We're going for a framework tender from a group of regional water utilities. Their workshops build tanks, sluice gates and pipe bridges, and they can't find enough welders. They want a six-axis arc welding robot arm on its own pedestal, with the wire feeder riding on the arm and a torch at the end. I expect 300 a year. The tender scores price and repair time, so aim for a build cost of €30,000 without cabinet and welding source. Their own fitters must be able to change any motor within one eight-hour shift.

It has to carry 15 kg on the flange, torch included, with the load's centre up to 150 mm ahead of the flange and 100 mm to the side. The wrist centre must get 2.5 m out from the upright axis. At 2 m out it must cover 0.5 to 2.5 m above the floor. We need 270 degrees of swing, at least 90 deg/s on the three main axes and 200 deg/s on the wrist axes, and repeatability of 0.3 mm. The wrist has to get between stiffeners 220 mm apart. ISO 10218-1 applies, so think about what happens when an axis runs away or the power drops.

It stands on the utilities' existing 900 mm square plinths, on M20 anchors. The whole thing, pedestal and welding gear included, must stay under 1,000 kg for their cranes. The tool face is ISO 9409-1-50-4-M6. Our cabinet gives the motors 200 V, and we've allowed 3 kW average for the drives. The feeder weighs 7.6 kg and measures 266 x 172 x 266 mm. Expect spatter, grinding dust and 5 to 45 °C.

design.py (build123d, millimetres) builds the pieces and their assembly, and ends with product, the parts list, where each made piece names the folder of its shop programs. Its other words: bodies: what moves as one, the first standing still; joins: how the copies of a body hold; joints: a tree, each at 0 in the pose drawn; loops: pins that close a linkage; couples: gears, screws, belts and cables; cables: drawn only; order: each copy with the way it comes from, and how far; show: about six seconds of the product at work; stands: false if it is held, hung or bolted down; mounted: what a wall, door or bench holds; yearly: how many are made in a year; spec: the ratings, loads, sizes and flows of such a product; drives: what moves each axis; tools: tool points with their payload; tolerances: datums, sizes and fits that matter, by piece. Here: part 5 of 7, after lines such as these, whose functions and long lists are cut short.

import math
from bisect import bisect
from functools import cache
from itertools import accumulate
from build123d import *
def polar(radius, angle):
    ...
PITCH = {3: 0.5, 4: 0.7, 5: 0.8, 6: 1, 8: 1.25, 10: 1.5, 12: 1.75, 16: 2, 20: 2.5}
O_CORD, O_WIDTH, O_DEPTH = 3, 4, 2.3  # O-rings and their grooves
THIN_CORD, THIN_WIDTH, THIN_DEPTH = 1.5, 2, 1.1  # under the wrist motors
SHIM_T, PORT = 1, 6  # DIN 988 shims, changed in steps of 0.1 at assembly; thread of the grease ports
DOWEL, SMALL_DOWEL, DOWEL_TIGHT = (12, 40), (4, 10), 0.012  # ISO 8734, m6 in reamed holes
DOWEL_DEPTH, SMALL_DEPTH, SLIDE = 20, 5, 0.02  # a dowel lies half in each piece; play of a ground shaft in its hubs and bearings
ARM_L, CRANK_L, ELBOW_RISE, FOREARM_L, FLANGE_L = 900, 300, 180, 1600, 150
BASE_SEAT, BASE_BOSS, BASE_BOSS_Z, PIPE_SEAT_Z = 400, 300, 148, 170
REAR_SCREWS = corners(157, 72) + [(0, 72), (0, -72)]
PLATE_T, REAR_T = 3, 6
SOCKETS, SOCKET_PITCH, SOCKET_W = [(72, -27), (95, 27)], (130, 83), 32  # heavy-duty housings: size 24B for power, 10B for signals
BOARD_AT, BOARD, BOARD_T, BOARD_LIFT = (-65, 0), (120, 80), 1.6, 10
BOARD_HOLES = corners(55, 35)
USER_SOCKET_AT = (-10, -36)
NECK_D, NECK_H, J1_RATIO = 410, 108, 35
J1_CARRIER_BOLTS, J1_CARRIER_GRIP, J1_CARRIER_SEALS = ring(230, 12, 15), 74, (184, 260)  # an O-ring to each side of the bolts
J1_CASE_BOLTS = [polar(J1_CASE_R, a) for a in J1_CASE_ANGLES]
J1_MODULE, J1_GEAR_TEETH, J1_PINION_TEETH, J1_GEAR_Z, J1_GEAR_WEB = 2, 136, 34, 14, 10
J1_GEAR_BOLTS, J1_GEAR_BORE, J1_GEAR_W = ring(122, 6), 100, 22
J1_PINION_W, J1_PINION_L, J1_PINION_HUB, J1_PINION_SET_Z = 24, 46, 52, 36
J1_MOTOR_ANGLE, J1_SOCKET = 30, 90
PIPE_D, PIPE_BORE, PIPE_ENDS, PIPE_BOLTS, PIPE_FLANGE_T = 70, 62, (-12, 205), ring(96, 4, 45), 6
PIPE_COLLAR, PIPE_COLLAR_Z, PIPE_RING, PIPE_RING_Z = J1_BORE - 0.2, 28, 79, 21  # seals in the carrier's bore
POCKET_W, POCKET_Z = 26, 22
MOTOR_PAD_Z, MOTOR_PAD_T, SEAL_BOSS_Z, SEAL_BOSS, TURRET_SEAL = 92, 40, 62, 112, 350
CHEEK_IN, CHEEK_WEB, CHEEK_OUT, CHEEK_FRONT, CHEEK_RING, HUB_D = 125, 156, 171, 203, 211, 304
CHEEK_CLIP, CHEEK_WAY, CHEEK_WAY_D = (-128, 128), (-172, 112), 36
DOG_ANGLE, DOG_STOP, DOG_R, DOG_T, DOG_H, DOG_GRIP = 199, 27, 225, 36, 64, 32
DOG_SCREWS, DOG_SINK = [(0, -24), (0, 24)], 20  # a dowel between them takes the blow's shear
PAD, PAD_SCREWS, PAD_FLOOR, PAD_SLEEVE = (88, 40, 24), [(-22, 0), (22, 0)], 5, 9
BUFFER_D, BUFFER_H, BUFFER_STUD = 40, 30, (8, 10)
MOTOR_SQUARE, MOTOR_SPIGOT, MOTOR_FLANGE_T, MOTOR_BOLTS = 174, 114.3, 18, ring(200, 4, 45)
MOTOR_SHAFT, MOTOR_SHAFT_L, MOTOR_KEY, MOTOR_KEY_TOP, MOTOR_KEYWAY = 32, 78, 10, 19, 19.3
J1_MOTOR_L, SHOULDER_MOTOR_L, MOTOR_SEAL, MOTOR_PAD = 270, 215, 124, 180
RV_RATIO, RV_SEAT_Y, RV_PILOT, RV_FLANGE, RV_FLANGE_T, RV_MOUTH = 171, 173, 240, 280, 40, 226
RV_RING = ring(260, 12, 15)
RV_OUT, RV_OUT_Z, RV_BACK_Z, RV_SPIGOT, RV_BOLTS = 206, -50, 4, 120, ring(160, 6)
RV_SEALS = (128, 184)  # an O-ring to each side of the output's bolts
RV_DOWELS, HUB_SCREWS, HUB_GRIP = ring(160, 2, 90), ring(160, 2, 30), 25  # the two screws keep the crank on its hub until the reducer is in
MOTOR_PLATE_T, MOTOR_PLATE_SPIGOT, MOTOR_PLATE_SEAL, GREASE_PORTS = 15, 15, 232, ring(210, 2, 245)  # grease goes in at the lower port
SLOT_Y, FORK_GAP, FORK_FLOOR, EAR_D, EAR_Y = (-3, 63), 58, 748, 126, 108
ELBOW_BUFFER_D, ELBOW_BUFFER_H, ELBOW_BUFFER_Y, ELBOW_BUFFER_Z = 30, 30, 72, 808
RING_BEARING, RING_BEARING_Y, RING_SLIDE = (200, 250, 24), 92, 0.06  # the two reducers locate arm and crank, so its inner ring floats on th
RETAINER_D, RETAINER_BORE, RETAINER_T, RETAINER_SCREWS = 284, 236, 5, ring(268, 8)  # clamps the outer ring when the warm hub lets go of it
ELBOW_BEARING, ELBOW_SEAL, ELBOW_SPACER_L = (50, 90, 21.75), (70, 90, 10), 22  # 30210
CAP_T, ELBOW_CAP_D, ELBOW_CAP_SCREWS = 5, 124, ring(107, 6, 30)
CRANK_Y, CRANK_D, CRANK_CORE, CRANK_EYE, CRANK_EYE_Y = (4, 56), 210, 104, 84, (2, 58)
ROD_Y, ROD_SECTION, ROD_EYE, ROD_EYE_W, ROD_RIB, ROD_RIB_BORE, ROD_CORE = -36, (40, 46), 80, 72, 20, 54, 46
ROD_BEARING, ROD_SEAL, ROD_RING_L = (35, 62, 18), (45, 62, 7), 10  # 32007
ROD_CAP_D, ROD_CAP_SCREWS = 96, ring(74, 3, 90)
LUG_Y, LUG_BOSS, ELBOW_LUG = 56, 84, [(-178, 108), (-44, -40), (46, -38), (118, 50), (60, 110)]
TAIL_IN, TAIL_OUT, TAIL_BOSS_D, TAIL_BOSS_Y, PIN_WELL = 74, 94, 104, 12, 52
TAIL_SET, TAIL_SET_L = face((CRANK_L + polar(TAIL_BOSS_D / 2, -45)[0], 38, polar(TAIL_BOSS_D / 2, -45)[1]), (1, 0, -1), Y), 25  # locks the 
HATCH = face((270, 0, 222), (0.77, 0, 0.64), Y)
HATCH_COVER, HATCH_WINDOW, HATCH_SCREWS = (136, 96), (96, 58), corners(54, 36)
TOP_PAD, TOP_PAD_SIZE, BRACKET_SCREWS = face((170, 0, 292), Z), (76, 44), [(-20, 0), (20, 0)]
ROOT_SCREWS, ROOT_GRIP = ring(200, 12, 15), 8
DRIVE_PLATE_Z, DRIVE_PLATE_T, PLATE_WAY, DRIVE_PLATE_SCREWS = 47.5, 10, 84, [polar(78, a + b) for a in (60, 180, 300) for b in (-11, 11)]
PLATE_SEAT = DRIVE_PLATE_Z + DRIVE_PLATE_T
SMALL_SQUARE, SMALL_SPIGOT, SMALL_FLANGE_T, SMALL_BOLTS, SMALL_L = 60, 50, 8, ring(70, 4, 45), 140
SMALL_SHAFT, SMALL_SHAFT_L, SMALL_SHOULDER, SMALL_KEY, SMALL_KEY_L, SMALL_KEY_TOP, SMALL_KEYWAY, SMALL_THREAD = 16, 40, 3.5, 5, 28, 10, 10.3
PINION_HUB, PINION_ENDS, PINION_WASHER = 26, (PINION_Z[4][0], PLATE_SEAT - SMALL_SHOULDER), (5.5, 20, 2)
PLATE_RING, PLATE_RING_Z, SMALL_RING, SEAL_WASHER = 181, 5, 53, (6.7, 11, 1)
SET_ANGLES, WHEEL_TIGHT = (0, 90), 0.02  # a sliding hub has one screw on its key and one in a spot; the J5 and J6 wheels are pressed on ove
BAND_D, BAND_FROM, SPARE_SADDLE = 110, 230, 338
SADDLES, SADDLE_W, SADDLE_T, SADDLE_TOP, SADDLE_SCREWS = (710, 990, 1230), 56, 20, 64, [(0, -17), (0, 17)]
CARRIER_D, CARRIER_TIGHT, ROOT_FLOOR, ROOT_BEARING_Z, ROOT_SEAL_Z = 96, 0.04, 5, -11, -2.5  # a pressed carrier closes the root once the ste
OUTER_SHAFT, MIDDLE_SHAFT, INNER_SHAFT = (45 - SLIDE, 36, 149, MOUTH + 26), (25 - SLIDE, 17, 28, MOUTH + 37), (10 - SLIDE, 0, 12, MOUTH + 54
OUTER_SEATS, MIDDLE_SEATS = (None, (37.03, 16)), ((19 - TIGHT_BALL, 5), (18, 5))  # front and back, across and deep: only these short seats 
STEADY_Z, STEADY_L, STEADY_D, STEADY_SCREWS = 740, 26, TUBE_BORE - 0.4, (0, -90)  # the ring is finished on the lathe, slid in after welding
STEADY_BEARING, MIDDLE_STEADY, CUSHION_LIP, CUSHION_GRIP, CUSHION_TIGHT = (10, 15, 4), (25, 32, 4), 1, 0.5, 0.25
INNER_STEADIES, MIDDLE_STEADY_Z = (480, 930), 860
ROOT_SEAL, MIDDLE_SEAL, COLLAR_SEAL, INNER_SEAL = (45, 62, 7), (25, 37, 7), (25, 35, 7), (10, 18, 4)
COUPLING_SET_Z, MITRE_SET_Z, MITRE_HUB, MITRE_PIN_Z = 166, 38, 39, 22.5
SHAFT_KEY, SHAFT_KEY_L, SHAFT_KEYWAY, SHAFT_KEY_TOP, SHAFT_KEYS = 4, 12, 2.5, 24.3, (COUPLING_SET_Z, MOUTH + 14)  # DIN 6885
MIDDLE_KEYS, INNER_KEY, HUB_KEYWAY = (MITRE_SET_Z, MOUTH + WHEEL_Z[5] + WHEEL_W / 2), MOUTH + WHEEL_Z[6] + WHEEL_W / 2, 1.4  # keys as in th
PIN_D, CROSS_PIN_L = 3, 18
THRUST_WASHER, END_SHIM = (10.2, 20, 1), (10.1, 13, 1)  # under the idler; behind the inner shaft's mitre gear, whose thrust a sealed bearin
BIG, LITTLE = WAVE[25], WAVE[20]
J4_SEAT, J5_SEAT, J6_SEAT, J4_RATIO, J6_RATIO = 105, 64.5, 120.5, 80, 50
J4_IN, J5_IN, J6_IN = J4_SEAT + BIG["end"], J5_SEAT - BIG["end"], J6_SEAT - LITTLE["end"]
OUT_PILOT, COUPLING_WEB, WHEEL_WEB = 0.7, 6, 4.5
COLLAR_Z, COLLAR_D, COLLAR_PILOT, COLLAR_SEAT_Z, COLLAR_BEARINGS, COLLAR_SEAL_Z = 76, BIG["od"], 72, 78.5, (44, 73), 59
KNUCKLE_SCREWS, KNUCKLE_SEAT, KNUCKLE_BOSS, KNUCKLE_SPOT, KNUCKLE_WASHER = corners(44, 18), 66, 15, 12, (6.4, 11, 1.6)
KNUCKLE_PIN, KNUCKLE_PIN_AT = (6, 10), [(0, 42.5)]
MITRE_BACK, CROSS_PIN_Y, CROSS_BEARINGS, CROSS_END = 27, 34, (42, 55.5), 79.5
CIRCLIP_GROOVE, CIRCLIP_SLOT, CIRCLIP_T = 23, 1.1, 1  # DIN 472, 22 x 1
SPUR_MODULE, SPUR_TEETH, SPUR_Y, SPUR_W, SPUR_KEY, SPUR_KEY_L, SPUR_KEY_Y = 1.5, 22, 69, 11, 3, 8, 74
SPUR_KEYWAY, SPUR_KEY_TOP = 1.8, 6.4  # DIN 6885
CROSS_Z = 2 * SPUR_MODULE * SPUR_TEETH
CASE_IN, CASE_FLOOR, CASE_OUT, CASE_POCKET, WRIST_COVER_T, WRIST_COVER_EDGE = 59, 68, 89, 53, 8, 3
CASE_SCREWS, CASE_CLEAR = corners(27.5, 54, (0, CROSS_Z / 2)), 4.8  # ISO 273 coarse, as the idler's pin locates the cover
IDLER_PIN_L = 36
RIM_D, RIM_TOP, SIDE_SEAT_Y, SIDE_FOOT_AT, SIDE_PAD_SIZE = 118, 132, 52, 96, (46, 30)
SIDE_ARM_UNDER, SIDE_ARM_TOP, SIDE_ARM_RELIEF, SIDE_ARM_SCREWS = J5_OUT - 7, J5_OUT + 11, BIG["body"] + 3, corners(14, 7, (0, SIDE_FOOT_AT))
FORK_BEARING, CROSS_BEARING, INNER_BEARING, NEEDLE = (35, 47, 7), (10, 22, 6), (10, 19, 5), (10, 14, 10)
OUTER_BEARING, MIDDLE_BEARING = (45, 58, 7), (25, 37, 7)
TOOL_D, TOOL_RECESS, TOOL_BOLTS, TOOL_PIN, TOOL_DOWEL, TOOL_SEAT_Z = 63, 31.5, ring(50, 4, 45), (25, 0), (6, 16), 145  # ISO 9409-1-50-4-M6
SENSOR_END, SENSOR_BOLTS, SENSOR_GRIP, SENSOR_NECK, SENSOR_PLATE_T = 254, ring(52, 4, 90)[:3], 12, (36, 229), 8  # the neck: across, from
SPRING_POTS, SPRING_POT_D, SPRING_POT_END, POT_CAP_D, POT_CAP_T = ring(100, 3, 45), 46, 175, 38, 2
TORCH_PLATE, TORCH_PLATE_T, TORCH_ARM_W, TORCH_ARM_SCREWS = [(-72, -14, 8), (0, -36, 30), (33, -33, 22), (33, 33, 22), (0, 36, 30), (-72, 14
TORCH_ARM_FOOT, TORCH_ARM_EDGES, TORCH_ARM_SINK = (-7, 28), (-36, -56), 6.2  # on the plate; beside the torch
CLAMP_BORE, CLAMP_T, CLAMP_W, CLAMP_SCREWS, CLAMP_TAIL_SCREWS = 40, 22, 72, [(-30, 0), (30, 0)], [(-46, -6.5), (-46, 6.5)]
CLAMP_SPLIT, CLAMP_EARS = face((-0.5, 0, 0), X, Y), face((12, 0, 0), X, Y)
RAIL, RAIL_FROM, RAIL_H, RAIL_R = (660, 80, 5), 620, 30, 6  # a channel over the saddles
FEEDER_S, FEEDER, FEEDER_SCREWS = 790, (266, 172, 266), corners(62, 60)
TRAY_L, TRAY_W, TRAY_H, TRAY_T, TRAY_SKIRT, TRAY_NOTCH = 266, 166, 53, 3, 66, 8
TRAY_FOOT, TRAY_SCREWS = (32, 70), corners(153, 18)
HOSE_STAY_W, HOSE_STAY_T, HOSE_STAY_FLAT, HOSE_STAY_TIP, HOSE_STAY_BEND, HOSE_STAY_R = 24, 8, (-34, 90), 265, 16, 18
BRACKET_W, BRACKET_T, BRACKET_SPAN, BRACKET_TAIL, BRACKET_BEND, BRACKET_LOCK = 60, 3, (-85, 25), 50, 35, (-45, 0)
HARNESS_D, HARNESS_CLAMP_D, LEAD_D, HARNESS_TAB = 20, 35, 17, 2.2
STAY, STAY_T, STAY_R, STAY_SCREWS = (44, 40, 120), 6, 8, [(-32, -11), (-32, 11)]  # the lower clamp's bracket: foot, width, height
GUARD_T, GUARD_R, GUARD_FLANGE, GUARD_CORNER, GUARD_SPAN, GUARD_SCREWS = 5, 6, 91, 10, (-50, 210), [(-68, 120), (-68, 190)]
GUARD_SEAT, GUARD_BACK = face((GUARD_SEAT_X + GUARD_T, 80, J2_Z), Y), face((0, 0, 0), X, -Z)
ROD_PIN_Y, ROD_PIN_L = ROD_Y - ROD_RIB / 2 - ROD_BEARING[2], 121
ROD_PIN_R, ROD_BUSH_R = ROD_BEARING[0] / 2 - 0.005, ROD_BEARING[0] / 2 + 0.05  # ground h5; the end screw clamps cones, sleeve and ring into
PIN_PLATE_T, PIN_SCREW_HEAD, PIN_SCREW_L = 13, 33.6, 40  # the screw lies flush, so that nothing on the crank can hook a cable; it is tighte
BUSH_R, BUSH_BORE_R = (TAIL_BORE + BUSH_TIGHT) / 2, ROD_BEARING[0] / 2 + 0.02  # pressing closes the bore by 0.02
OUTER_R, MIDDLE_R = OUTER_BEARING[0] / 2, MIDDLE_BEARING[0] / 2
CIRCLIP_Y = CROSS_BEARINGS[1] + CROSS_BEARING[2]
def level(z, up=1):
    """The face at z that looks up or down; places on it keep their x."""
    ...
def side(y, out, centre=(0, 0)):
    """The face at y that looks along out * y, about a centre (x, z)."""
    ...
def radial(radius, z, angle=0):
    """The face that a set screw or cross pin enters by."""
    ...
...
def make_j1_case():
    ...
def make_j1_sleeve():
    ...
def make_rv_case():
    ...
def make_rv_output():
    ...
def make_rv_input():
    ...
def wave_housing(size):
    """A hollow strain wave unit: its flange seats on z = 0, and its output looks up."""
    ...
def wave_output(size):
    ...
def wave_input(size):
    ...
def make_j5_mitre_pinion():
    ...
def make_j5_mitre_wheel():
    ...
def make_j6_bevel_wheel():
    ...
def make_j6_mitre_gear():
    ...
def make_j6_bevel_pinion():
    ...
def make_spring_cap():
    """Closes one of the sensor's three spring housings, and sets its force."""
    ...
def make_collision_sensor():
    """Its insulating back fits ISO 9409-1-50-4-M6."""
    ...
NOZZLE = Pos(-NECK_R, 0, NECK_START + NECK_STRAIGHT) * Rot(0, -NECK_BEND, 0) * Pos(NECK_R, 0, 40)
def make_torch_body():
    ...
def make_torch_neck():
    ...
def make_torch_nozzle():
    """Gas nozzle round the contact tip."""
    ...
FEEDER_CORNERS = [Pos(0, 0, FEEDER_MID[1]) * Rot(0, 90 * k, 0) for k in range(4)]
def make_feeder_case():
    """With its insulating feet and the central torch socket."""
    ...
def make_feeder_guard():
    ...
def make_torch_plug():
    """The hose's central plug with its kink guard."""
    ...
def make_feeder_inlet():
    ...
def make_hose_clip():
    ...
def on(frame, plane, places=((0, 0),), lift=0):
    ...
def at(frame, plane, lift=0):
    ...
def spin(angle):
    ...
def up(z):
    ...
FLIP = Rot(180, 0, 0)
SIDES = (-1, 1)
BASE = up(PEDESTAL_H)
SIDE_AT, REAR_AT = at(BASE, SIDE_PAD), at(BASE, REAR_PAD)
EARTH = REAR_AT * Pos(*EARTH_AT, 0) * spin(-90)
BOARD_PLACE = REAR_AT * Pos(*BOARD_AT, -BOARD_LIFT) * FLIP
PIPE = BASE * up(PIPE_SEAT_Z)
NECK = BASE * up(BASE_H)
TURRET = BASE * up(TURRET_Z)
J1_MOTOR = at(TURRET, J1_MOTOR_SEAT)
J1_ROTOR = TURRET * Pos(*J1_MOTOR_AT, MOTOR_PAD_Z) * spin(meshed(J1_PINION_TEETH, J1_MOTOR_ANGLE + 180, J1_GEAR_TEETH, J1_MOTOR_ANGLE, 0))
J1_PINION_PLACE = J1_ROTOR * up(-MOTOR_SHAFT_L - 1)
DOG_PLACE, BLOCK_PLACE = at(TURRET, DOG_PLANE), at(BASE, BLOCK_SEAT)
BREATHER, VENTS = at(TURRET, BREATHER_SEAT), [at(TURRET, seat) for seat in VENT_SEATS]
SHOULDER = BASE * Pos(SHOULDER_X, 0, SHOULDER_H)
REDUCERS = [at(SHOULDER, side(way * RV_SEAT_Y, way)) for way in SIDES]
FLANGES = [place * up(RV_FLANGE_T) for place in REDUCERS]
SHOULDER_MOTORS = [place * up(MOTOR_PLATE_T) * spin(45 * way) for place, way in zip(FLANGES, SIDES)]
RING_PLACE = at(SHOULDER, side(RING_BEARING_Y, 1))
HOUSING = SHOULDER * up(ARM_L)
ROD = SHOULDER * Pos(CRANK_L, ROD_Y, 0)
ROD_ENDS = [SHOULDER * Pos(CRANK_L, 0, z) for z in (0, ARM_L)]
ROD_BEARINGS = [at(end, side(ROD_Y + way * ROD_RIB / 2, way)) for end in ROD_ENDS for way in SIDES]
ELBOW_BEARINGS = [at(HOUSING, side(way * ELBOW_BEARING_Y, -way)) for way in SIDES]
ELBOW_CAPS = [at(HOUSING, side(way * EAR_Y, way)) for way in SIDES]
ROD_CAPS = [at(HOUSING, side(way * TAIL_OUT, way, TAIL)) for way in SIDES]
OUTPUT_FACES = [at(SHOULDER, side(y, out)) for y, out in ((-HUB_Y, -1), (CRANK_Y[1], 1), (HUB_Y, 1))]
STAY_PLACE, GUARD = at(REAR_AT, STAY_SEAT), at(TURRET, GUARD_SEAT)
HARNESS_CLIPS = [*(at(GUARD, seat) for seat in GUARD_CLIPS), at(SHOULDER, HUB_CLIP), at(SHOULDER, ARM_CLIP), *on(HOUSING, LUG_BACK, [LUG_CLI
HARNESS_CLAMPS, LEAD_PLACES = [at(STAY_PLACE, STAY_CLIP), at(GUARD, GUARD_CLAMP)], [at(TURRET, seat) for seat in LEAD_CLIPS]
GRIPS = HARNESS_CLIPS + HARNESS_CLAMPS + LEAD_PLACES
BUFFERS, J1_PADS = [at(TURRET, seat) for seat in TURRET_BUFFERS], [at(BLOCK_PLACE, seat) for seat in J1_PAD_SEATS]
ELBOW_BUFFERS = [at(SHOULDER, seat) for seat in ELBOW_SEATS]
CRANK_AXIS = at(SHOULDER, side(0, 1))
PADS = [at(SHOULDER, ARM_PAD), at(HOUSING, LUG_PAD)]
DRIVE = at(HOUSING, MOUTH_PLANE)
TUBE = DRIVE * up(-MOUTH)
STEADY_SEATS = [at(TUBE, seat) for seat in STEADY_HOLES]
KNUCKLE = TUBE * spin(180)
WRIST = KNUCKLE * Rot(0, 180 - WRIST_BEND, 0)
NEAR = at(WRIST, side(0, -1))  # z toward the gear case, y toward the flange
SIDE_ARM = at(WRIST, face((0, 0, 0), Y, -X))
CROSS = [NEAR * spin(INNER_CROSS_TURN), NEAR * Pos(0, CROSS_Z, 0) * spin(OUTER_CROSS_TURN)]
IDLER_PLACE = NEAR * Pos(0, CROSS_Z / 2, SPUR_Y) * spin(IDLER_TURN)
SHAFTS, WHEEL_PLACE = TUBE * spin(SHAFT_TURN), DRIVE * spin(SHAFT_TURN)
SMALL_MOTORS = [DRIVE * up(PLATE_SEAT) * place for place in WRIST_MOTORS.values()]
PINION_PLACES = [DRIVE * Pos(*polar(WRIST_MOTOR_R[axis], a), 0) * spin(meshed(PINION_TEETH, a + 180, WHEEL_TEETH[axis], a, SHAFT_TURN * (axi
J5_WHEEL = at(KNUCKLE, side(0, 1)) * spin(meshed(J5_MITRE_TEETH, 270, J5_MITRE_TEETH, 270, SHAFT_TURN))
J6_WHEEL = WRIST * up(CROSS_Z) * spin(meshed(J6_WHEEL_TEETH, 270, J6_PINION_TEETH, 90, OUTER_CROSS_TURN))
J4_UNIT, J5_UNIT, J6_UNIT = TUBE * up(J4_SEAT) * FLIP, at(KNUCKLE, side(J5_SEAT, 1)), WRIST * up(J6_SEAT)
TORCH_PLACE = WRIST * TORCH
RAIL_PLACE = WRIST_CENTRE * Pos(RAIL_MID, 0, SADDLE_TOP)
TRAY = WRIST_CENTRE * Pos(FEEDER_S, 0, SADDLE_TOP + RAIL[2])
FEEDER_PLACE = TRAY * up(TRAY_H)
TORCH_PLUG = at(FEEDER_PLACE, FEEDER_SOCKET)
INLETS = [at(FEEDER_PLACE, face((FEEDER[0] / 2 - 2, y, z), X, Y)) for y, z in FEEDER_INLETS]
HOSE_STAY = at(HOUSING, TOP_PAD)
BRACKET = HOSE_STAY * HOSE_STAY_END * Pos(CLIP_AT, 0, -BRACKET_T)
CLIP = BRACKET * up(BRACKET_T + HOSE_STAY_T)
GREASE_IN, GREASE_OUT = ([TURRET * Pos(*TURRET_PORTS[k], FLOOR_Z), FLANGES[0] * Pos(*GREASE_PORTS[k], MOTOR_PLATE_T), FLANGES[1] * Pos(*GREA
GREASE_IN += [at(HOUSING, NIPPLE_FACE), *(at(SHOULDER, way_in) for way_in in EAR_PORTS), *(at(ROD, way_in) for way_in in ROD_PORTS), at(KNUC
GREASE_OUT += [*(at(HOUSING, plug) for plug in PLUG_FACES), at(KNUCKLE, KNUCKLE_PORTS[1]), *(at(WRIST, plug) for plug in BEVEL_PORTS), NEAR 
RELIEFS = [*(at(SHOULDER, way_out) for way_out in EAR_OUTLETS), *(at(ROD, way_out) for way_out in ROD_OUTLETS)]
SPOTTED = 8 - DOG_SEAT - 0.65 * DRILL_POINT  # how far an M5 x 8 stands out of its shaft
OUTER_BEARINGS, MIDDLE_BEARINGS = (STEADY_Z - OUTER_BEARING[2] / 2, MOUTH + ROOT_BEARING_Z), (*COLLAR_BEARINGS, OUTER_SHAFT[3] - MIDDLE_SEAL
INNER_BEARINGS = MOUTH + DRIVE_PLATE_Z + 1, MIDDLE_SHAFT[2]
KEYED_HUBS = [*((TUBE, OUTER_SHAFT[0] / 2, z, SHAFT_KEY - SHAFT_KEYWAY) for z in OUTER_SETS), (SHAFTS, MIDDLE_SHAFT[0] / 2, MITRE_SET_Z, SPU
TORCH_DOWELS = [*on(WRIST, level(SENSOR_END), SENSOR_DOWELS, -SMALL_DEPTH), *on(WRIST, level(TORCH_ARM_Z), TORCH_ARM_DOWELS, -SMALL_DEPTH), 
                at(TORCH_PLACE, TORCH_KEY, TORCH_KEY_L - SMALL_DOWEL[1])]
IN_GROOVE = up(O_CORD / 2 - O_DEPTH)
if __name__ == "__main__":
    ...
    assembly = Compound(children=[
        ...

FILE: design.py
        SIDE_AT * Pos(*USER_SOCKET_AT, -4) * washer(20, 27, 4),  # Socket nut-1
        REAR_AT * make_connector_plate(),  # Connector plate-1
        *[p * cap_screw(6, 14) for p in on(REAR_AT, level(REAR_T), REAR_SCREWS)],  # Plate screw
        REAR_AT * Pos(*SOCKETS[0], REAR_T) * connector(SOCKET_PITCH[0]),  # Power connector-1
        REAR_AT * Pos(*SOCKETS[1], REAR_T) * connector(SOCKET_PITCH[1]),  # Harness connector-1
        *[p * cap_screw(4, 10) for p in on(REAR_AT, level(REAR_T + 5), SOCKET_HOLES)],  # Connector screw
        EARTH * make_earth_terminal(),  # Earth terminal-1
        EARTH * make_earth_sleeve(),  # Earth terminal sleeve-1
        EARTH * up(1) * washer(6.4, 11, 0.7),  # Earth washer-1
        EARTH * up(1.7) * cap_screw(6, 10),  # Earth screw-1
        *[p * FLIP * make_standoff() for p in on(REAR_AT, level(0), BOARD_POSTS)],  # Standoff
        BOARD_PLACE * make_junction_board(),  # Junction board-1
        *[p * cap_screw(3, 6) for p in on(BOARD_PLACE, level(BOARD_T), BOARD_HOLES)],  # Board screw
        PIPE * make_cable_pipe(),  # Cable pipe-1
        PIPE * up(PIPE_RING_Z) * o_ring(PIPE_RING),  # Pipe O-ring-1
        *[at(PIPE, level(z, way)) * make_pipe_guard() for z, way in zip(PIPE_ENDS, SIDES)],  # Pipe guard
        *[p * cap_screw(5, 16) for p in on(BASE, level(PIPE_SEAT_Z + PIPE_FLANGE_T), PIPE_BOLTS)],  # Pipe screw
        NECK * IN_GROOVE * o_ring(J1_CARRIER_SEALS[0]),  # Carrier inner O-ring-1
        NECK * IN_GROOVE * o_ring(J1_CARRIER_SEALS[1]),  # Carrier outer O-ring-1
        NECK * make_j1_carrier(),  # J1 reducer carrier-1
        NECK * make_j1_case(),  # J1 reducer case-1
        NECK * make_j1_sleeve(),  # J1 reducer input sleeve-1
        *[p * cap_screw(16, 100) for p in on(NECK, level(J1_CARRIER_GRIP), J1_CARRIER_BOLTS)],  # J1 carrier bolt
        TURRET * up(J1_GEAR_Z) * make_centre_gear(),  # Centre gear-1
        *[p * cap_screw(6, 20) for p in on(TURRET, level(J1_GEAR_Z + J1_GEAR_WEB), J1_GEAR_BOLTS)],  # Centre gear screw with thread lock
        TURRET * make_turret(),  # Turret-1
        TURRET * up(O_DEPTH - O_CORD / 2) * o_ring(TURRET_SEAL),  # Turret O-ring-1

        *[p * cap_screw(12, 45) for p in on(TURRET, level(POCKET_Z), J1_CASE_BOLTS)],  # J1 case bolt
        TURRET * up(SEAL_BOSS_Z) * FLIP * lip_seal(ELBOW_SEAL),  # Pipe seal-1
        DOG_PLACE * make_stop_dog(),  # Stop dog-1
        *[p * cap_screw(12, 50) for p in on(DOG_PLACE, level(-DOG_GRIP, -1), DOG_SCREWS)],  # Dog screw
        DOG_PLACE * up(-DOWEL_DEPTH) * tight_dowel(DOWEL),  # Dog dowel-1
        BREATHER * make_breather(),  # Breather-1
        BREATHER * make_breather_cap(),  # Breather cap-1
        *[p * make_vent_elbow() for p in VENTS],  # Vent elbow
        *[p * buffer(BUFFER_D, BUFFER_H, BUFFER_STUD) for p in BUFFERS],  # Rubber buffer
        *[on(TURRET, pad, places)[-1] * cap_screw(8, 10) for pad, places in CHEEK_THREADS[:2]],  # Cheek screw
        *[at(TURRET, eye) * eye_bolt(12) for eye in EYE_FACES],  # Turret eye bolt
        at(TURRET, side(-CHEEK_WEB, -1, CHEEK_WAY)) * make_cheek_grommet(),  # Cheek grommet-1
        STAY_PLACE * make_harness_stay(),  # Harness stay-1
        *[p * cap_screw(6, 12) for p in on(STAY_PLACE, level(STAY_T), STAY_SCREWS)],  # Stay screw with thread lock
        GUARD * make_cable_guard(),  # Cable guard-1
        *[p * cap_screw(8, 20) for p in on(GUARD, GUARD_BACK, GUARD_SCREWS)],  # Guard screw with thread lock
        *[p * cable_clip(HARNESS_D) for p in HARNESS_CLIPS],  # Harness clip
        *[p * cable_clip(HARNESS_CLAMP_D) for p in HARNESS_CLAMPS],  # Harness clamp
        *[p * cable_clip(LEAD_D) for p in LEAD_PLACES],  # Lead clip
        *[p * up(HARNESS_TAB) * cap_screw(6, 10) for p in GRIPS],  # Harness screw with thread lock
        *[p * IN_GROOVE * o_ring(MOTOR_SEAL) for p in [J1_MOTOR] + SHOULDER_MOTORS],  # Motor O-ring
        J1_MOTOR * spin(J1_SOCKET) * main_stator(J1_MOTOR_L),  # J1 motor stator-1
        J1_ROTOR * main_rotor(J1_MOTOR_L),  # J1 motor rotor-1
        J1_MOTOR * spin(J1_SOCKET) * up(J1_MOTOR_L) * make_encoder_cap(),  # J1 motor encoder-1
        J1_PINION_PLACE * make_j1_pinion(),  # J1 pinion-1
        at(J1_PINION_PLACE, radial(MOTOR_SHAFT / 2 + 10, J1_PINION_SET_Z, 180)) * set_screw(8, 10),  # J1 pinion set screw with thread lock-1
        *[p * cap_screw(12, 35) for motor in [J1_MOTOR] + SHOULDER_MOTORS for p in on(motor, level(MOTOR_FLANGE_T), MOTOR_BOLTS)],  # Motor bolt
        *[p * make_rv_case() for p in REDUCERS],  # Shoulder reducer case
        *[p * make_rv_output() for p in REDUCERS],  # Shoulder reducer output
        *[p * make_rv_input() for p in REDUCERS],  # Shoulder reducer input gear
        *[p * IN_GROOVE * o_ring(RV_SEALS[0]) for p in OUTPUT_FACES],  # Output inner O-ring
        *[p * IN_GROOVE * o_ring(RV_SEALS[1]) for p in OUTPUT_FACES],  # Output outer O-ring
        *[p * cap_screw(16, 90) for p in on(REDUCERS[0], level(RV_BACK_Z), RV_BOLTS)],  # J2 output bolt
        *[p * cap_screw(16, 150) for p in on(REDUCERS[1], level(RV_BACK_Z), RV_BOLTS)],  # J3 output bolt
        *[p * diamond_pin() for seat in OUTPUT_FACES for p in on(seat, level(-DOWEL_DEPTH), RV_DOWELS)],  # Output dowel
        *[p * make_motor_flange() for p in FLANGES],  # Motor flange
        *[p * up(O_DEPTH - O_CORD / 2) * o_ring(MOTOR_PLATE_SEAL) for p in FLANGES],  # Flange O-ring
        *[p * cap_screw(12, 75) for flange in FLANGES for p in on(flange, level(MOTOR_PLATE_T), RV_RING)],  # Shoulder ring bolt
        *[p * make_grease_nipple() for p in GREASE_IN],  # Grease nipple
        *[p * set_screw(PORT, 6) for p in GREASE_OUT],  # Port plug with thread sealant
        *[p * make_relief_valve() for p in RELIEFS],  # Relief valve
        *[p * main_stator(SHOULDER_MOTOR_L) for p in SHOULDER_MOTORS],  # Shoulder motor stator
        *[p * up(MOTOR_PLATE_T) * main_rotor(SHOULDER_MOTOR_L) for p in FLANGES],  # Shoulder motor rotor
        *[p * up(SHOULDER_MOTOR_L) * make_encoder_cap() for p in SHOULDER_MOTORS],  # Shoulder motor encoder
        SHOULDER * make_lower_arm(),  # Lower arm-1
        *[p * make_stop_pad() for p in PADS],  # Stop pad
        *[p * make_pad_sleeve() for pad in PADS for p in on(pad, level(0), PAD_SCREWS)],  # Pad sleeve
        *[p * cap_screw(6, 14) for pad in PADS for p in on(pad, level(PAD_FLOOR + 1), PAD_SCREWS)],  # Pad screw
        *[p * buffer(ELBOW_BUFFER_D, ELBOW_BUFFER_H, BUFFER_STUD) for p in ELBOW_BUFFERS],  # Elbow buffer
        SHOULDER * make_crank(),  # Crank-1
        CRANK_AXIS * make_crank_hub(),  # Crank hub-1
        *[p * cap_screw(8, 40) for p in on(CRANK_AXIS, level(CRANK_Y[1] + HUB_GRIP), HUB_SCREWS)],  # Hub screw
        RING_PLACE * floating_rings(RING_BEARING)[0],  # Crank bearing outer ring-1
        RING_PLACE * floating_rings(RING_BEARING)[1],  # Crank bearing inner ring-1
        RING_PLACE * up(RING_BEARING[2]) * make_bearing_retainer(),  # Bearing retainer-1
        *[p * sunk_screw(6, 16) for p in on(RING_PLACE, level(RING_BEARING[2] + RETAINER_T), RETAINER_SCREWS)],  # Retainer screw with thread lock
        ROD * make_rod(),  # Rod-1
        *[p * taper_cup(ROD_BEARING) for p in ROD_BEARINGS],  # Rod bearing outer ring
        *[p * taper_cone(ROD_BEARING) for p in ROD_BEARINGS],  # Rod bearing inner ring
        *[p * up(ROD_BEARING[2] + ROD_SEAL[2] + 0.5) * FLIP * lip_seal(ROD_SEAL) for p in ROD_BEARINGS],  # Rod seal
        *[at(end, side(ROD_Y - ROD_RIB / 2, 1)) * make_rod_sleeve() for end in ROD_ENDS],  # Rod sleeve
        *[at(end, side(ROD_Y + ROD_RIB / 2, -1)) * washer(2 * ROD_BUSH_R, 45, SHIM_T) for end in ROD_ENDS],  # Rod shim
        *[at(end, side(CRANK_EYE_Y[0], -1)) * make_rod_ring() for end in ROD_ENDS],  # Rod ring
        *[at(end, side(ROD_PIN_Y, 1)) * make_rod_pin() for end in ROD_ENDS],  # Rod pin
        *[at(end, side(CRANK_EYE_Y[1], 1)) * make_pin_plate() for end in ROD_ENDS],  # Pin plate
        *[at(end, side(CRANK_EYE_Y[1] + PIN_PLATE_T, 1)) * make_pin_screw() for end in ROD_ENDS],  # Pin screw with thread lock
        at(HOUSING, side(0, 1, TAIL)) * make_tail_bush(),  # Tail bush-1
        at(HOUSING, TAIL_SET, BUSH_R + TAIL_SET_L - TAIL_BOSS_D / 2) * set_screw(8, TAIL_SET_L),  # Tail set screw with thread lock-1
        *[p * make_rod_cap() for p in ROD_CAPS],  # Rod cap
        *[p * sunk_screw(5, 12) for cap in ROD_CAPS for p in on(cap, level(CAP_T), ROD_CAP_SCREWS)],  # Rod cap screw
        HOUSING * make_elbow_housing(),  # Elbow housing-1
        at(HOUSING, side(0, 1)) * make_elbow_pin(),  # Elbow pin-1
        *[at(HOUSING, side(way * LUG_Y, way)) * make_elbow_spacer() for way in SIDES],  # Elbow spacer
        *[at(HOUSING, side(way * (FORK_GAP + 2), way)) * lip_seal(ELBOW_SEAL) for way in SIDES],  # Elbow seal
        *[p * taper_cup(ELBOW_BEARING) for p in ELBOW_BEARINGS],  # Elbow bearing outer ring
        *[p * taper_cone(ELBOW_BEARING) for p in ELBOW_BEARINGS],  # Elbow bearing inner ring
        *[p * up(-SHIM_T) * washer(70, 89.8, SHIM_T) for p in ELBOW_BEARINGS],  # Elbow shim
        *[p * make_elbow_cap() for p in ELBOW_CAPS],  # Elbow cap
        *[p * sunk_screw(6, 16) for cap in ELBOW_CAPS for p in on(cap, level(CAP_T), ELBOW_CAP_SCREWS)],  # Elbow cap screw
        at(HOUSING, HATCH) * make_hatch_cover(),  # Hatch cover-1
        *[p * cap_screw(5, 10) for p in on(HOUSING, HATCH, HATCH_SCREWS, PLATE_T)],  # Hatch screw
        DRIVE * up(DRIVE_PLATE_Z) * make_drive_plate(),  # Drive plate-1
        DRIVE * up(DRIVE_PLATE_Z + PLATE_RING_Z) * o_ring(PLATE_RING),  # Plate O-ring-1
        *[p * washer(*SEAL_WASHER) for p in on(DRIVE, level(DRIVE_PLATE_Z, -1), DRIVE_PLATE_SCREWS)],  # Sealing washer
        *[p * cap_screw(6, 25) for p in on(DRIVE, level(DRIVE_PLATE_Z, -1), DRIVE_PLATE_SCREWS, SEAL_WASHER[2])],  # Drive plate screw
        *[p * up(THIN_CORD / 2 - THIN_DEPTH) * o_ring(SMALL_RING, THIN_CORD) for p in SMALL_MOTORS],  # Wrist motor O-ring
        *[p * make_wrist_stator() for p in SMALL_MOTORS],  # Wrist motor stator
        *[p * up(PLATE_SEAT) * make_wrist_rotor() for p in PINION_PLACES],  # Wrist motor rotor
        *[p * up(SMALL_L) * make_wrist_encoder() for p in SMALL_MOTORS],  # Wrist motor encoder
        *[p * cap_screw(5, 16) for motor in SMALL_MOTORS for p in on(motor, level(SMALL_FLANGE_T), SMALL_BOLTS)],  # Wrist motor screw
        PINION_PLACES[0] * make_j4_pinion(),  # J4 pinion-1
        PINION_PLACES[1] * make_j5_pinion(),  # J5 pinion-1
        PINION_PLACES[2] * make_j6_pinion(),  # J6 pinion-1
        *[at(p, level(PINION_ENDS[0], -1)) * washer(*PINION_WASHER) for p in PINION_PLACES],  # Pinion washer
        *[at(p, level(PINION_ENDS[0], -1), PINION_WASHER[2]) * cap_screw(5, 12) for p in PINION_PLACES],  # Pinion screw with thread lock
        DRIVE * make_j4_wheel(),  # J4 wheel-1
        WHEEL_PLACE * make_j5_wheel(),  # J5 wheel-1
        WHEEL_PLACE * make_j6_wheel(),  # J6 wheel-1
        *[at(TUBE, radial(OUTER_SHAFT[0] / 2, z)) * parallel_key(SHAFT_KEY, SHAFT_KEY_L, SHAFT_KEYWAY) for z in SHAFT_KEYS],  # Shaft key
        *[at(SHAFTS, radial(MIDDLE_SHAFT[0] / 2, z)) * parallel_key(SPUR_KEY, SPUR_KEY_L, SPUR_KEYWAY) for z in MIDDLE_KEYS],  # Middle shaft key
        at(SHAFTS, radial(INNER_SHAFT[0] / 2, INNER_KEY)) * parallel_key(SPUR_KEY, SPUR_KEY_L, SPUR_KEYWAY),  # Inner shaft key-1
        *[at(frame, radial(r + proud + 6, z)) * set_screw(5, 6) for frame, r, z, proud in KEYED_HUBS],  # Key set screw with thread lock
        *[at(frame, radial(r + SPOTTED, z, SET_ANGLES[1])) * set_screw(5, 8) for frame, r, z, _ in KEYED_HUBS],  # Spot screw with thread lock
        *[at(p, radial(-CROSS_PIN_L / 2, z)) * spring_pin(CROSS_PIN_L) for p, z in ((SHAFTS, MITRE_PIN_Z), (CROSS[0], MITRE_PIN_Z), (CROSS[1], CROSS_PIN_Y))],  # Cross pin
        *[TUBE * up(z) * floating_rings(OUTER_BEARING)[0] for z in OUTER_BEARINGS],  # Outer shaft bearing outer ring
        *[TUBE * up(z) * floating_rings(OUTER_BEARING)[1] for z in OUTER_BEARINGS],  # Outer shaft bearing inner ring
        *[TUBE * up(z) * floating_rings(MIDDLE_BEARING)[0] for z in MIDDLE_BEARINGS],  # Middle shaft bearing outer ring
        *[TUBE * up(z) * floating_rings(MIDDLE_BEARING)[1] for z in MIDDLE_BEARINGS],  # Middle shaft bearing inner ring
        *[TUBE * up(z) * floating_rings(STEADY_BEARING)[0] for z in INNER_STEADIES],  # Steady bearing outer ring
        *[TUBE * up(z) * floating_rings(STEADY_BEARING)[1] for z in INNER_STEADIES],  # Steady bearing inner ring
        *[TUBE * up(z - CUSHION_LIP) * make_inner_cushion() for z in INNER_STEADIES],  # Inner cushion
        TUBE * up(MIDDLE_STEADY_Z) * floating_rings(MIDDLE_STEADY)[0],  # Middle steady bearing outer ring-1
        TUBE * up(MIDDLE_STEADY_Z) * floating_rings(MIDDLE_STEADY)[1],  # Middle steady bearing inner ring-1
        TUBE * up(MIDDLE_STEADY_Z + MIDDLE_STEADY[2] + CUSHION_LIP) * FLIP * make_middle_cushion(),  # Middle cushion-1
        DRIVE * up(ROOT_SEAL_Z) * lip_seal(ROOT_SEAL),  # Root seal-1
        TUBE * up(OUTER_SHAFT[3] - MIDDLE_SEAL[2]) * lip_seal(MIDDLE_SEAL),  # Middle shaft seal-1
        TUBE * up(COLLAR_SEAL_Z) * FLIP * lip_seal(COLLAR_SEAL),  # Collar seal-1
        TUBE * up(MIDDLE_SHAFT[3] - MIDDLE_SEATS[1][1]) * lip_seal(INNER_SEAL),  # Inner shaft seal-1
        *[TUBE * up(z) * floating_rings(INNER_BEARING)[0] for z in INNER_BEARINGS],  # Inner shaft bearing outer ring
        *[TUBE * up(z) * floating_rings(INNER_BEARING)[1] for z in INNER_BEARINGS],  # Inner shaft bearing inner ring
        IDLER_PLACE * up(0.5) * washer(NEEDLE[0] + 0.04, *NEEDLE[1:]),  # Needle bearing-1
        DRIVE * make_root_flange(),  # Root flange-1
        DRIVE * make_root_carrier(),  # Root carrier-1
        *[p * cap_screw(6, 20) for p in on(DRIVE, level(-ROOT_GRIP, -1), ROOT_SCREWS)],  # Root screw
        TUBE * make_forearm_tube(),  # Forearm tube-1
        TUBE * make_tube_tip(),  # Tube tip-1
        TUBE * up(STEADY_Z - STEADY_L / 2) * make_steady_ring(),  # Steady ring-1
        *[p * cap_screw(5, 12) for p in STEADY_SEATS],  # Steady screw with thread lock
        *[TUBE * up(s - SADDLE_T / 2) * make_saddle() for s in (*SADDLES, SPARE_SADDLE)],  # Saddle
        TUBE * make_outer_shaft(),  # Outer shaft-1
        SHAFTS * make_middle_shaft(),  # Middle shaft-1
        SHAFTS * make_inner_shaft(),  # Inner shaft-1
        NEAR * Pos(0, CROSS_Z / 2, CASE_FLOOR) * washer(*THRUST_WASHER),  # Thrust washer-1
        SHAFTS * up(MITRE_BACK) * washer(*END_SHIM),  # End shim-1
        TUBE * make_shaft_coupling(),  # Shaft coupling-1
        *[p * cap_screw(3, 10) for p in on(TUBE, level(J4_IN + COUPLING_WEB), BIG["nose_bolts"])],  # Coupling screw with thread lock
        *[p * wave_housing(25) for p in (J4_UNIT, J5_UNIT)],  # Wrist reducer housing
        *[p * wave_output(25) for p in (J4_UNIT, at(WRIST, side(J5_SEAT, 1)))],  # Wrist reducer output
        *[p * wave_input(25) for p in (J4_UNIT, J5_WHEEL * up(J5_SEAT))],  # Wrist reducer input
        *[p * cap_screw(4, 16) for unit in (J4_UNIT, J5_UNIT) for p in on(unit, level(BIG["flange"]), BIG["ring"])],  # Wrist reducer screw
        TUBE * make_wrist_collar(),  # Wrist collar-1
        *[p * cap_screw(4, 12) for p in on(TUBE, level(COLLAR_SEAT_Z, -1), BIG["bolts"])],  # Collar screw
        *[at(TUBE, seat) * cap_screw(5, 8) for seat in HOLDER_THREADS],  # Holder screw
        SHAFTS * make_j5_mitre_pinion(),  # J5 mitre pinion-1
        J5_WHEEL * make_j5_mitre_wheel(),  # J5 mitre wheel-1
        *[p * make_j6_mitre_gear() for p in (SHAFTS, CROSS[0])],  # J6 mitre gear
        CROSS[1] * make_j6_bevel_pinion(),  # J6 bevel pinion-1
        J6_WHEEL * make_j6_bevel_wheel(),  # J6 bevel wheel-1
        *[p * cap_screw(3, 8) for p in on(J5_WHEEL, level(J5_IN - WHEEL_WEB, -1), BIG["nose_bolts"]) + on(J6_WHEEL, level(J6_IN - CROSS_Z - WHEEL_WEB, -1), LITTLE["nose_bolts"])],  # Bevel wheel screw with thread lock
        KNUCKLE * make_knuckle(),  # Knuckle-1
        on(TUBE, level(COLLAR_Z, -1), KNUCKLE_PIN_AT, -KNUCKLE_PIN[1] / 2)[0] * diamond_pin(KNUCKLE_PIN),  # Knuckle pin-1
        *[p * washer(*KNUCKLE_WASHER) for p in on(KNUCKLE, level(KNUCKLE_SEAT, -1), KNUCKLE_SCREWS)],  # Knuckle washer
        *[p * cap_screw(6, 20) for p in on(KNUCKLE, level(KNUCKLE_SEAT, -1), KNUCKLE_SCREWS, KNUCKLE_WASHER[2])],  # Knuckle screw
        WRIST * make_wrist_housing(),  # Wrist housing-1
        NEAR * up(CASE_IN) * outer_ring(FORK_BEARING),  # Fork bearing outer ring-1
        NEAR * up(CASE_IN) * inner_ring(FORK_BEARING),  # Fork bearing inner ring-1
        CROSS[0] * make_inner_cross_shaft(),  # Inner cross shaft-1
        CROSS[1] * make_outer_cross_shaft(),  # Outer cross shaft-1
        *[p * up(y) * outer_ring(CROSS_BEARING) for p in CROSS for y in CROSS_BEARINGS],  # Cross bearing outer ring
        *[p * up(y) * inner_ring(CROSS_BEARING) for p in CROSS for y in CROSS_BEARINGS],  # Cross bearing inner ring
        *[p * up(CIRCLIP_Y + CIRCLIP_SLOT - CIRCLIP_T) * make_circlip() for p in CROSS],  # Circlip
        *[p * up(y + CROSS_BEARING[2]) * make_gear_spacer() for p in CROSS for y in CROSS_BEARINGS],  # Gear spacer
        *[p * up(SPUR_Y) * make_spur_gear() for p in CROSS],  # Spur gear
        *[at(p, radial(5, SPUR_KEY_Y)) * parallel_key(SPUR_KEY, SPUR_KEY_L, SPUR_KEYWAY) for p in CROSS],  # Spur key
        *[p * up(SPUR_Y + SPUR_W) * washer(4.3, 15, 1) for p in CROSS],  # Spur washer
        *[p * up(SPUR_Y + SPUR_W + 1) * cap_screw(4, 8) for p in CROSS],  # Spur screw with thread lock
        IDLER_PLACE * make_idler_gear(),  # Idler gear-1
        NEAR * Pos(0, CROSS_Z / 2, CASE_IN + 1) * dowel(NEEDLE[0], IDLER_PIN_L),  # Idler pin-1
        NEAR * Pos(0, CROSS_Z / 2, SPUR_Y + SPUR_W + 0.5) * washer(10.2, 16, CASE_OUT - SPUR_Y - SPUR_W - 0.5),  # Idler sleeve-1
        NEAR * up(CASE_OUT) * make_wrist_cover(),  # Wrist cover-1
        *[p * cap_screw(4, 12) for p in on(NEAR, level(CASE_OUT + WRIST_COVER_T - 4), CASE_SCREWS)],  # Wrist cover screw
        SIDE_ARM * make_side_arm(),  # Side arm-1
        *[p * cap_screw(4, 12) for p in on(SIDE_ARM, level(SIDE_ARM_TOP - 4), BIG["bolts"])],  # Side arm ring screw
        *[p * cap_screw(6, 30) for p in on(SIDE_ARM, level(SIDE_SEAT_Y + 21), SIDE_ARM_SCREWS)],  # Side arm foot screw
        J6_UNIT * wave_housing(20),  # J6 reducer housing-1
        J6_UNIT * wave_output(20),  # J6 reducer output-1
        J6_WHEEL * up(J6_SEAT - CROSS_Z) * wave_input(20),  # J6 reducer input-1
        *[p * cap_screw(3, 14) for p in on(J6_UNIT, level(LITTLE["flange"]), LITTLE["ring"])],  # J6 reducer screw
        WRIST * make_tool_flange(),  # Tool flange-1

        *[p * cap_screw(4, 12) for p in on(WRIST, level(TOOL_SEAT_Z), LITTLE["bolts"])],  # Tool flange screw
        WRIST * Pos(*TOOL_PIN, FLANGE_L - TOOL_DOWEL[1] / 2) * tight_dowel(TOOL_DOWEL),  # Flange dowel-1
        WRIST * make_collision_sensor(),  # Collision sensor-1
        *[WRIST * Pos(*place) * make_spring_cap() for place in SPRING_POTS],  # Sensor spring cap
        *[p * cap_screw(6, 20) for p in on(WRIST, level(FLANGE_L + SENSOR_GRIP), TOOL_BOLTS)],  # Sensor screw
        WRIST * up(SENSOR_END) * make_torch_plate(),  # Torch plate-1
        *[p * cap_screw(6, 18) for p in on(WRIST, level(TORCH_ARM_Z), SENSOR_BOLTS)],  # Torch plate screw
        WRIST * make_torch_arm(),  # Torch arm-1
        *[p * cap_screw(6, 16) for p in on(WRIST, level(SENSOR_END + TORCH_ARM_SINK, -1), TORCH_ARM_SCREWS)],  # Torch arm screw
        TORCH_PLACE * make_torch_clamp(),  # Torch clamp-1
        *[p * tight_dowel(SMALL_DOWEL) for p in TORCH_DOWELS],  # Torch dowel
        *[p * cap_screw(5, 30) for p in on(TORCH_PLACE, level(CLAMP_T / 2), CLAMP_TAIL_SCREWS)],  # Clamp tail screw
        TORCH_PLACE * make_clamp_cap(),  # Clamp cap-1
        *[p * cap_screw(5, 25) for p in on(TORCH_PLACE, CLAMP_EARS, CLAMP_SCREWS)],  # Clamp screw
        TORCH_PLACE * make_torch_body(),  # Torch body-1
        TORCH_PLACE * make_torch_neck(),  # Torch neck-1
        TORCH_PLACE * NOZZLE * make_torch_nozzle(),  # Torch nozzle-1
        RAIL_PLACE * make_feeder_rail(),  # Feeder rail-1
        *[p * cap_screw(6, 14) for p in on(RAIL_PLACE, level(RAIL[2]), RAIL_SCREWS)],  # Rail screw
        TRAY * make_feeder_tray(),  # Feeder tray-1
        *[p * cap_screw(6, 10) for p in on(TRAY, level(TRAY_T), TRAY_SCREWS)],  # Tray screw with thread lock
        FEEDER_PLACE * make_feeder_case(),  # Wire feeder-1
        *[FEEDER_PLACE * corner * make_feeder_guard() for corner in FEEDER_CORNERS],  # Feeder guard
        TORCH_PLUG * make_torch_plug(),  # Torch plug-1
        *[p * make_feeder_inlet() for p in INLETS],  # Feeder inlet
        *[p * cap_screw(6, 12) for p in on(TRAY, level(TRAY_H - TRAY_T, -1), FEEDER_SCREWS)],  # Feeder screw with thread lock
        HOSE_STAY * make_hose_stay(),  # Hose stay-1
        BRACKET * make_hose_bracket(),  # Hose bracket-1
        on(BRACKET, level(0, -1), [BRACKET_LOCK])[0] * cap_screw(6, 10),  # Lock screw with thread lock-1
        *[p * cap_screw(6, 16) for p in on(HOSE_STAY, level(HOSE_STAY_T), BRACKET_SCREWS)],  # Bracket screw
        CLIP * make_hose_clip(),  # Hose clip-1
        BRACKET * FLIP * cap_screw(8, 20),  # Clip screw with thread lock-1
    ])


# ======== The product

YELLOW, BLACK, GREEN, GREY = "#dfb92e paint", "#28292c paint", "#1f4b37 paint", "#6b6f76 paint"
IRON, NODULAR, CAST_ALU, ALU = "cast iron", "ductile iron", "aluminium A356", "aluminium 6061-T6"
MILD, STRUCTURAL, C45, ALLOY = "mild steel S235", "structural steel S355", "steel C45", "alloy steel 42CrMo4"


def made(material, finish, *names):
    return {name: {"folder": name.lower().replace(" ", "_"), "material": material, "finish": finish} for name in names}


def standard(size, *names, finish="blackened steel"):
    return {name: {"bought": size, "finish": finish} for name in names}


def unit(name, finish, grams, material="steel", threads=()):
    return {"bought": name, "finish": finish, "material": material, "grams": grams, **({"threads": list(threads)} if threads else {})}


def thread(d, start, end, male=False, pitch=None):
    return {"male": male, "d": d, "pitch": pitch or PITCH[d], "from": list(start), "to": list(end)}


def tapped(d, places, start, end):
    return [thread(d, (x, y, start), (x, y, end)) for x, y in places]


def rings(name, sold_as, grams, outer=0.55):
    return {f"{name} {part} ring": unit(sold_as, "ground steel", round(grams * share, 1), "bearing steel") for part, share in (("outer", outer), ("inner", 1 - outer))}


def n(name, first, last=None):
    """The copies first to last of a piece."""
    return [f"{name}-{k}" for k in range(first, (last or first) + 1)]


def one(*names):
    return [f"{name}-1" for name in names]


def point(frame, x=0, y=0, z=0):
    return [round(v, 3) for v in (frame * Pos(x, y, z)).position]


def way(frame, x=0, y=0, z=1):
    return [round(v, 6) for v in (frame * Pos(x, y, z)).position - frame.position]


def put(copies, origin, travel, **more):
    return {"put": copies, "from": list(origin), "travel": travel, **more}


def start(*copies):
    return {"put": list(copies)}


def hinge(name, parent, child, frame, axis, **more):
    return {"name": name, "type": "hinge", "on": parent, "moves": child, "at": point(frame), "axis": list(axis), **more}


def geared(follows, drive, ratio, follower, driver, **more):
    return {"follows": follows, "drive": drive, "ratio": ratio, "between": [follower, driver], **more}


def cable(d, *stations, finish="black rubber"):
    """Stations are (body, point) or (body, point, direction); without a direction the cable runs on smoothly."""
    points = [Vector(*s[1]) for s in stations]
    runs = [Vector(*s[2]) if len(s) > 2 else (points[min(k + 1, len(points) - 1)] - points[k]).normalized() + (points[k] - points[max(k - 1, 0)]).normalized() if 0 < k < len(points) - 1
            else points[min(k + 1, len(points) - 1)] - points[max(k - 1, 0)] for k, s in enumerate(stations)]
    return {"d": d, "finish": finish, "through": [[s[0], [round(v, 1) for v in p], [round(v, 3) for v in run.normalized()]] for s, p, run in zip(stations, points, runs)]}


J1_MOTOR_NAME = "AC servo motor 4 kW, 22 N m, 3000 rpm, 200 V, with 24 V brake 35 N m and absolute encoder"
SHOULDER_MOTOR_NAME = "AC servo motor 3 kW, 12 N m, 3000 rpm, 200 V, with 24 V brake 18 N m and absolute encoder"
WRIST_MOTOR_NAME = "AC servo motor 0.6 kW, 1.6 N m, 5000 rpm, 200 V, with 24 V brake 2 N m, absolute encoder, shaft seal and keyed shaft 16 x 40"
J1_REDUCER_NAME = f"cycloidal reducer, hollow, with main bearings and seals, {J1_RATIO} to 1, 3100 N m"
RV_NAME = f"cycloidal reducer, size 160, with main bearings and seals, {RV_RATIO} to 1, 1568 N m"
BIG_NAME = f"strain wave reducer, hollow unit 25, {J4_RATIO} to 1, 63 N m, bore 29"
LITTLE_NAME = f"strain wave reducer, hollow unit 20, {J6_RATIO} to 1, 25 N m, bore 21"
FEEDER_NAME = "robot wire feeder, four rolls, 24 V 100 W, with gas valve and central torch connector"
BREATHER_NAME = "gear room breather, banjo M8, with filter cap"
TERMINAL_NAME = "crimp ring terminal M6, yellow, 4-6 mm2"
SENSOR_NAME = "torch collision sensor with insulating flange, 24 V"
TORCH_NAME = "MIG/MAG robot torch 500 A with 22 degree neck"

pieces = {
    **made(MILD, GREEN, "Pedestal foot", "Pedestal column", "Pedestal top"),
    **made(IRON, BLACK, "Base"),
    **made(MILD, BLACK, "Side cover", "Connector plate", "Stop block", "Hatch cover"),
    **made(MILD, "zinc steel", "Harness stay", "Cable guard", "Bearing retainer"),
    **made(MILD, "zinc steel", "Feeder rail", "Feeder tray"),
    **made(MILD, YELLOW, "Stop dog", "Hose bracket"),
    **made(STRUCTURAL, BLACK, "Hose stay"),
    **made("FR4", "green plastic", "Junction board"),
    **made(NODULAR, YELLOW, "Turret", "Crank", "Rod"),
    **made(CAST_ALU, YELLOW, "Lower arm", "Elbow housing", "Knuckle", "Wrist housing", "Side arm"),
    **made(STRUCTURAL, YELLOW, "Motor flange", "Forearm tube", "Root flange", "Tube tip", "Saddle", "Wrist collar"),
    **made(STRUCTURAL, "bright steel", "Outer shaft", "Middle shaft", "Steady ring"),
    **made(C45, "bright steel", "Cable pipe", "Crank hub", "Rod ring", "Rod sleeve", "Pin plate", "Tail bush", "Root carrier", "Elbow spacer", "Shaft coupling", "Gear spacer", "Tool flange"),
    **made("hardened shaft steel", "ground steel", "Inner shaft"),
    **made(C45, GREY, "Elbow cap", "Rod cap"),
    **made(ALLOY, "bright steel", "Centre gear", "J1 pinion", "Rod pin", "Elbow pin", "Inner cross shaft", "Outer cross shaft"),
    **made(ALLOY, "blackened steel", "J4 pinion", "J5 pinion", "J6 pinion", "J4 wheel", "J5 wheel", "J6 wheel", "Spur gear", "Idler gear"),
    **made(ALU, YELLOW, "Wrist cover"),
    **made(ALU, "aluminium", "Drive plate", "Torch plate", "Torch arm", "Torch clamp", "Clamp cap"),
    **made("rubber NBR", "black rubber", "Stop pad", "Middle cushion", "Inner cushion"),
    "J1 motor stator": unit(J1_MOTOR_NAME, BLACK, 23500),
    "J1 motor rotor": unit(J1_MOTOR_NAME, "bright steel", 10000),
    "J1 motor encoder": unit(J1_MOTOR_NAME, "#a31d2d plastic", 1500, "plastic"),
    "Shoulder motor stator": unit(SHOULDER_MOTOR_NAME, BLACK, 16000),
    "Shoulder motor rotor": unit(SHOULDER_MOTOR_NAME, "bright steel", 6500),
    "Shoulder motor encoder": unit(SHOULDER_MOTOR_NAME, "#a31d2d plastic", 1500, "plastic"),
    "Wrist motor stator": unit(WRIST_MOTOR_NAME, BLACK, 1400),
    "Wrist motor rotor": unit(WRIST_MOTOR_NAME, "bright steel", 650, threads=tapped(5, [(0, 0)], -SMALL_SHAFT_L, SMALL_THREAD - SMALL_SHAFT_L)),
    "Wrist motor encoder": unit(WRIST_MOTOR_NAME, "#a31d2d plastic", 120, "plastic"),
    "J1 reducer carrier": unit(J1_REDUCER_NAME, "grey steel", 38000),
    "J1 reducer case": unit(J1_REDUCER_NAME, BLACK, 33000, threads=tapped(12, J1_CASE_BOLTS, NECK_H, NECK_H - 28)),
    "J1 reducer input sleeve": unit(J1_REDUCER_NAME, "bright steel", 3000, threads=tapped(6, J1_GEAR_BOLTS, J1_SLEEVE_TOP, J1_SLEEVE_TOP - 14)),
    "Shoulder reducer case": unit(RV_NAME, "grey steel", 11000),
    "Shoulder reducer output": unit(RV_NAME, "bright steel", 14600),
    "Shoulder reducer input gear": unit(RV_NAME, "bright steel", 800),
    "Wrist reducer housing": unit(BIG_NAME, YELLOW, 1470),
    "Wrist reducer output": unit(BIG_NAME, "bright steel", 440, threads=tapped(4, BIG["bolts"], BIG["out"], BIG["out"] - 7)),
    "Wrist reducer input": unit(BIG_NAME, "bright steel", 190, threads=tapped(3, BIG["nose_bolts"], -BIG["end"], 4.5 - BIG["end"])),
    "J6 reducer housing": unit(LITTLE_NAME, "grey steel", 938),
    "J6 reducer output": unit(LITTLE_NAME, "bright steel", 276, threads=tapped(4, LITTLE["bolts"], LITTLE["out"], LITTLE["out"] - 7)),
    "J6 reducer input": unit(LITTLE_NAME, "bright steel", 120, threads=tapped(3, LITTLE["nose_bolts"], -LITTLE["end"], 4.5 - LITTLE["end"])),
    # The stock bevel gears are bored, turned and drilled to order by their seller, and so are listed as bought
    "J5 mitre pinion": unit("stock mitre gear, module 1.5, 36 teeth, case-hardened, bore 25 with keyway", "grey steel", 140,
                            threads=[thread(5, (*polar(MITRE_HUB / 2, a), MITRE_SET_Z), (*polar(MIDDLE_R, a), MITRE_SET_Z)) for a in SET_ANGLES]),
    "J5 mitre wheel": unit("stock mitre ring gear, module 1.5, 36 teeth, case-hardened", "grey steel", 90),
    "J6 mitre gear": unit("stock mitre gear, module 1.5, 20 teeth, case-hardened, bore 10", "grey steel", 35),
    "J6 bevel pinion": unit("stock bevel gear, module 1.5, 24 teeth, case-hardened, bore 10", "grey steel", 60),
    "J6 bevel wheel": unit("stock bevel ring gear, module 1.5, 36 teeth, case-hardened", "grey steel", 110),
    **rings("Crank bearing", "thin section bearing 200 x 250 x 24, radial, sealed, clearance C3, 98 kN", 2700),
    **rings("Elbow bearing", "taper roller bearing 30210, 50 x 90 x 21.75", 540, 0.37),
    **rings("Rod bearing", "taper roller bearing 32007, 35 x 62 x 18", 230, 0.35),
    **rings("Outer shaft bearing", "ball bearing 6809-2RZ, 45 x 58 x 7, greased for life", 40),
    **rings("Middle shaft bearing", "ball bearing 6805-2RZ, 25 x 37 x 7, greased for life", 22),
    **rings("Steady bearing", "ball bearing 6700-2RZ, 10 x 15 x 4, greased for life", 1.5),
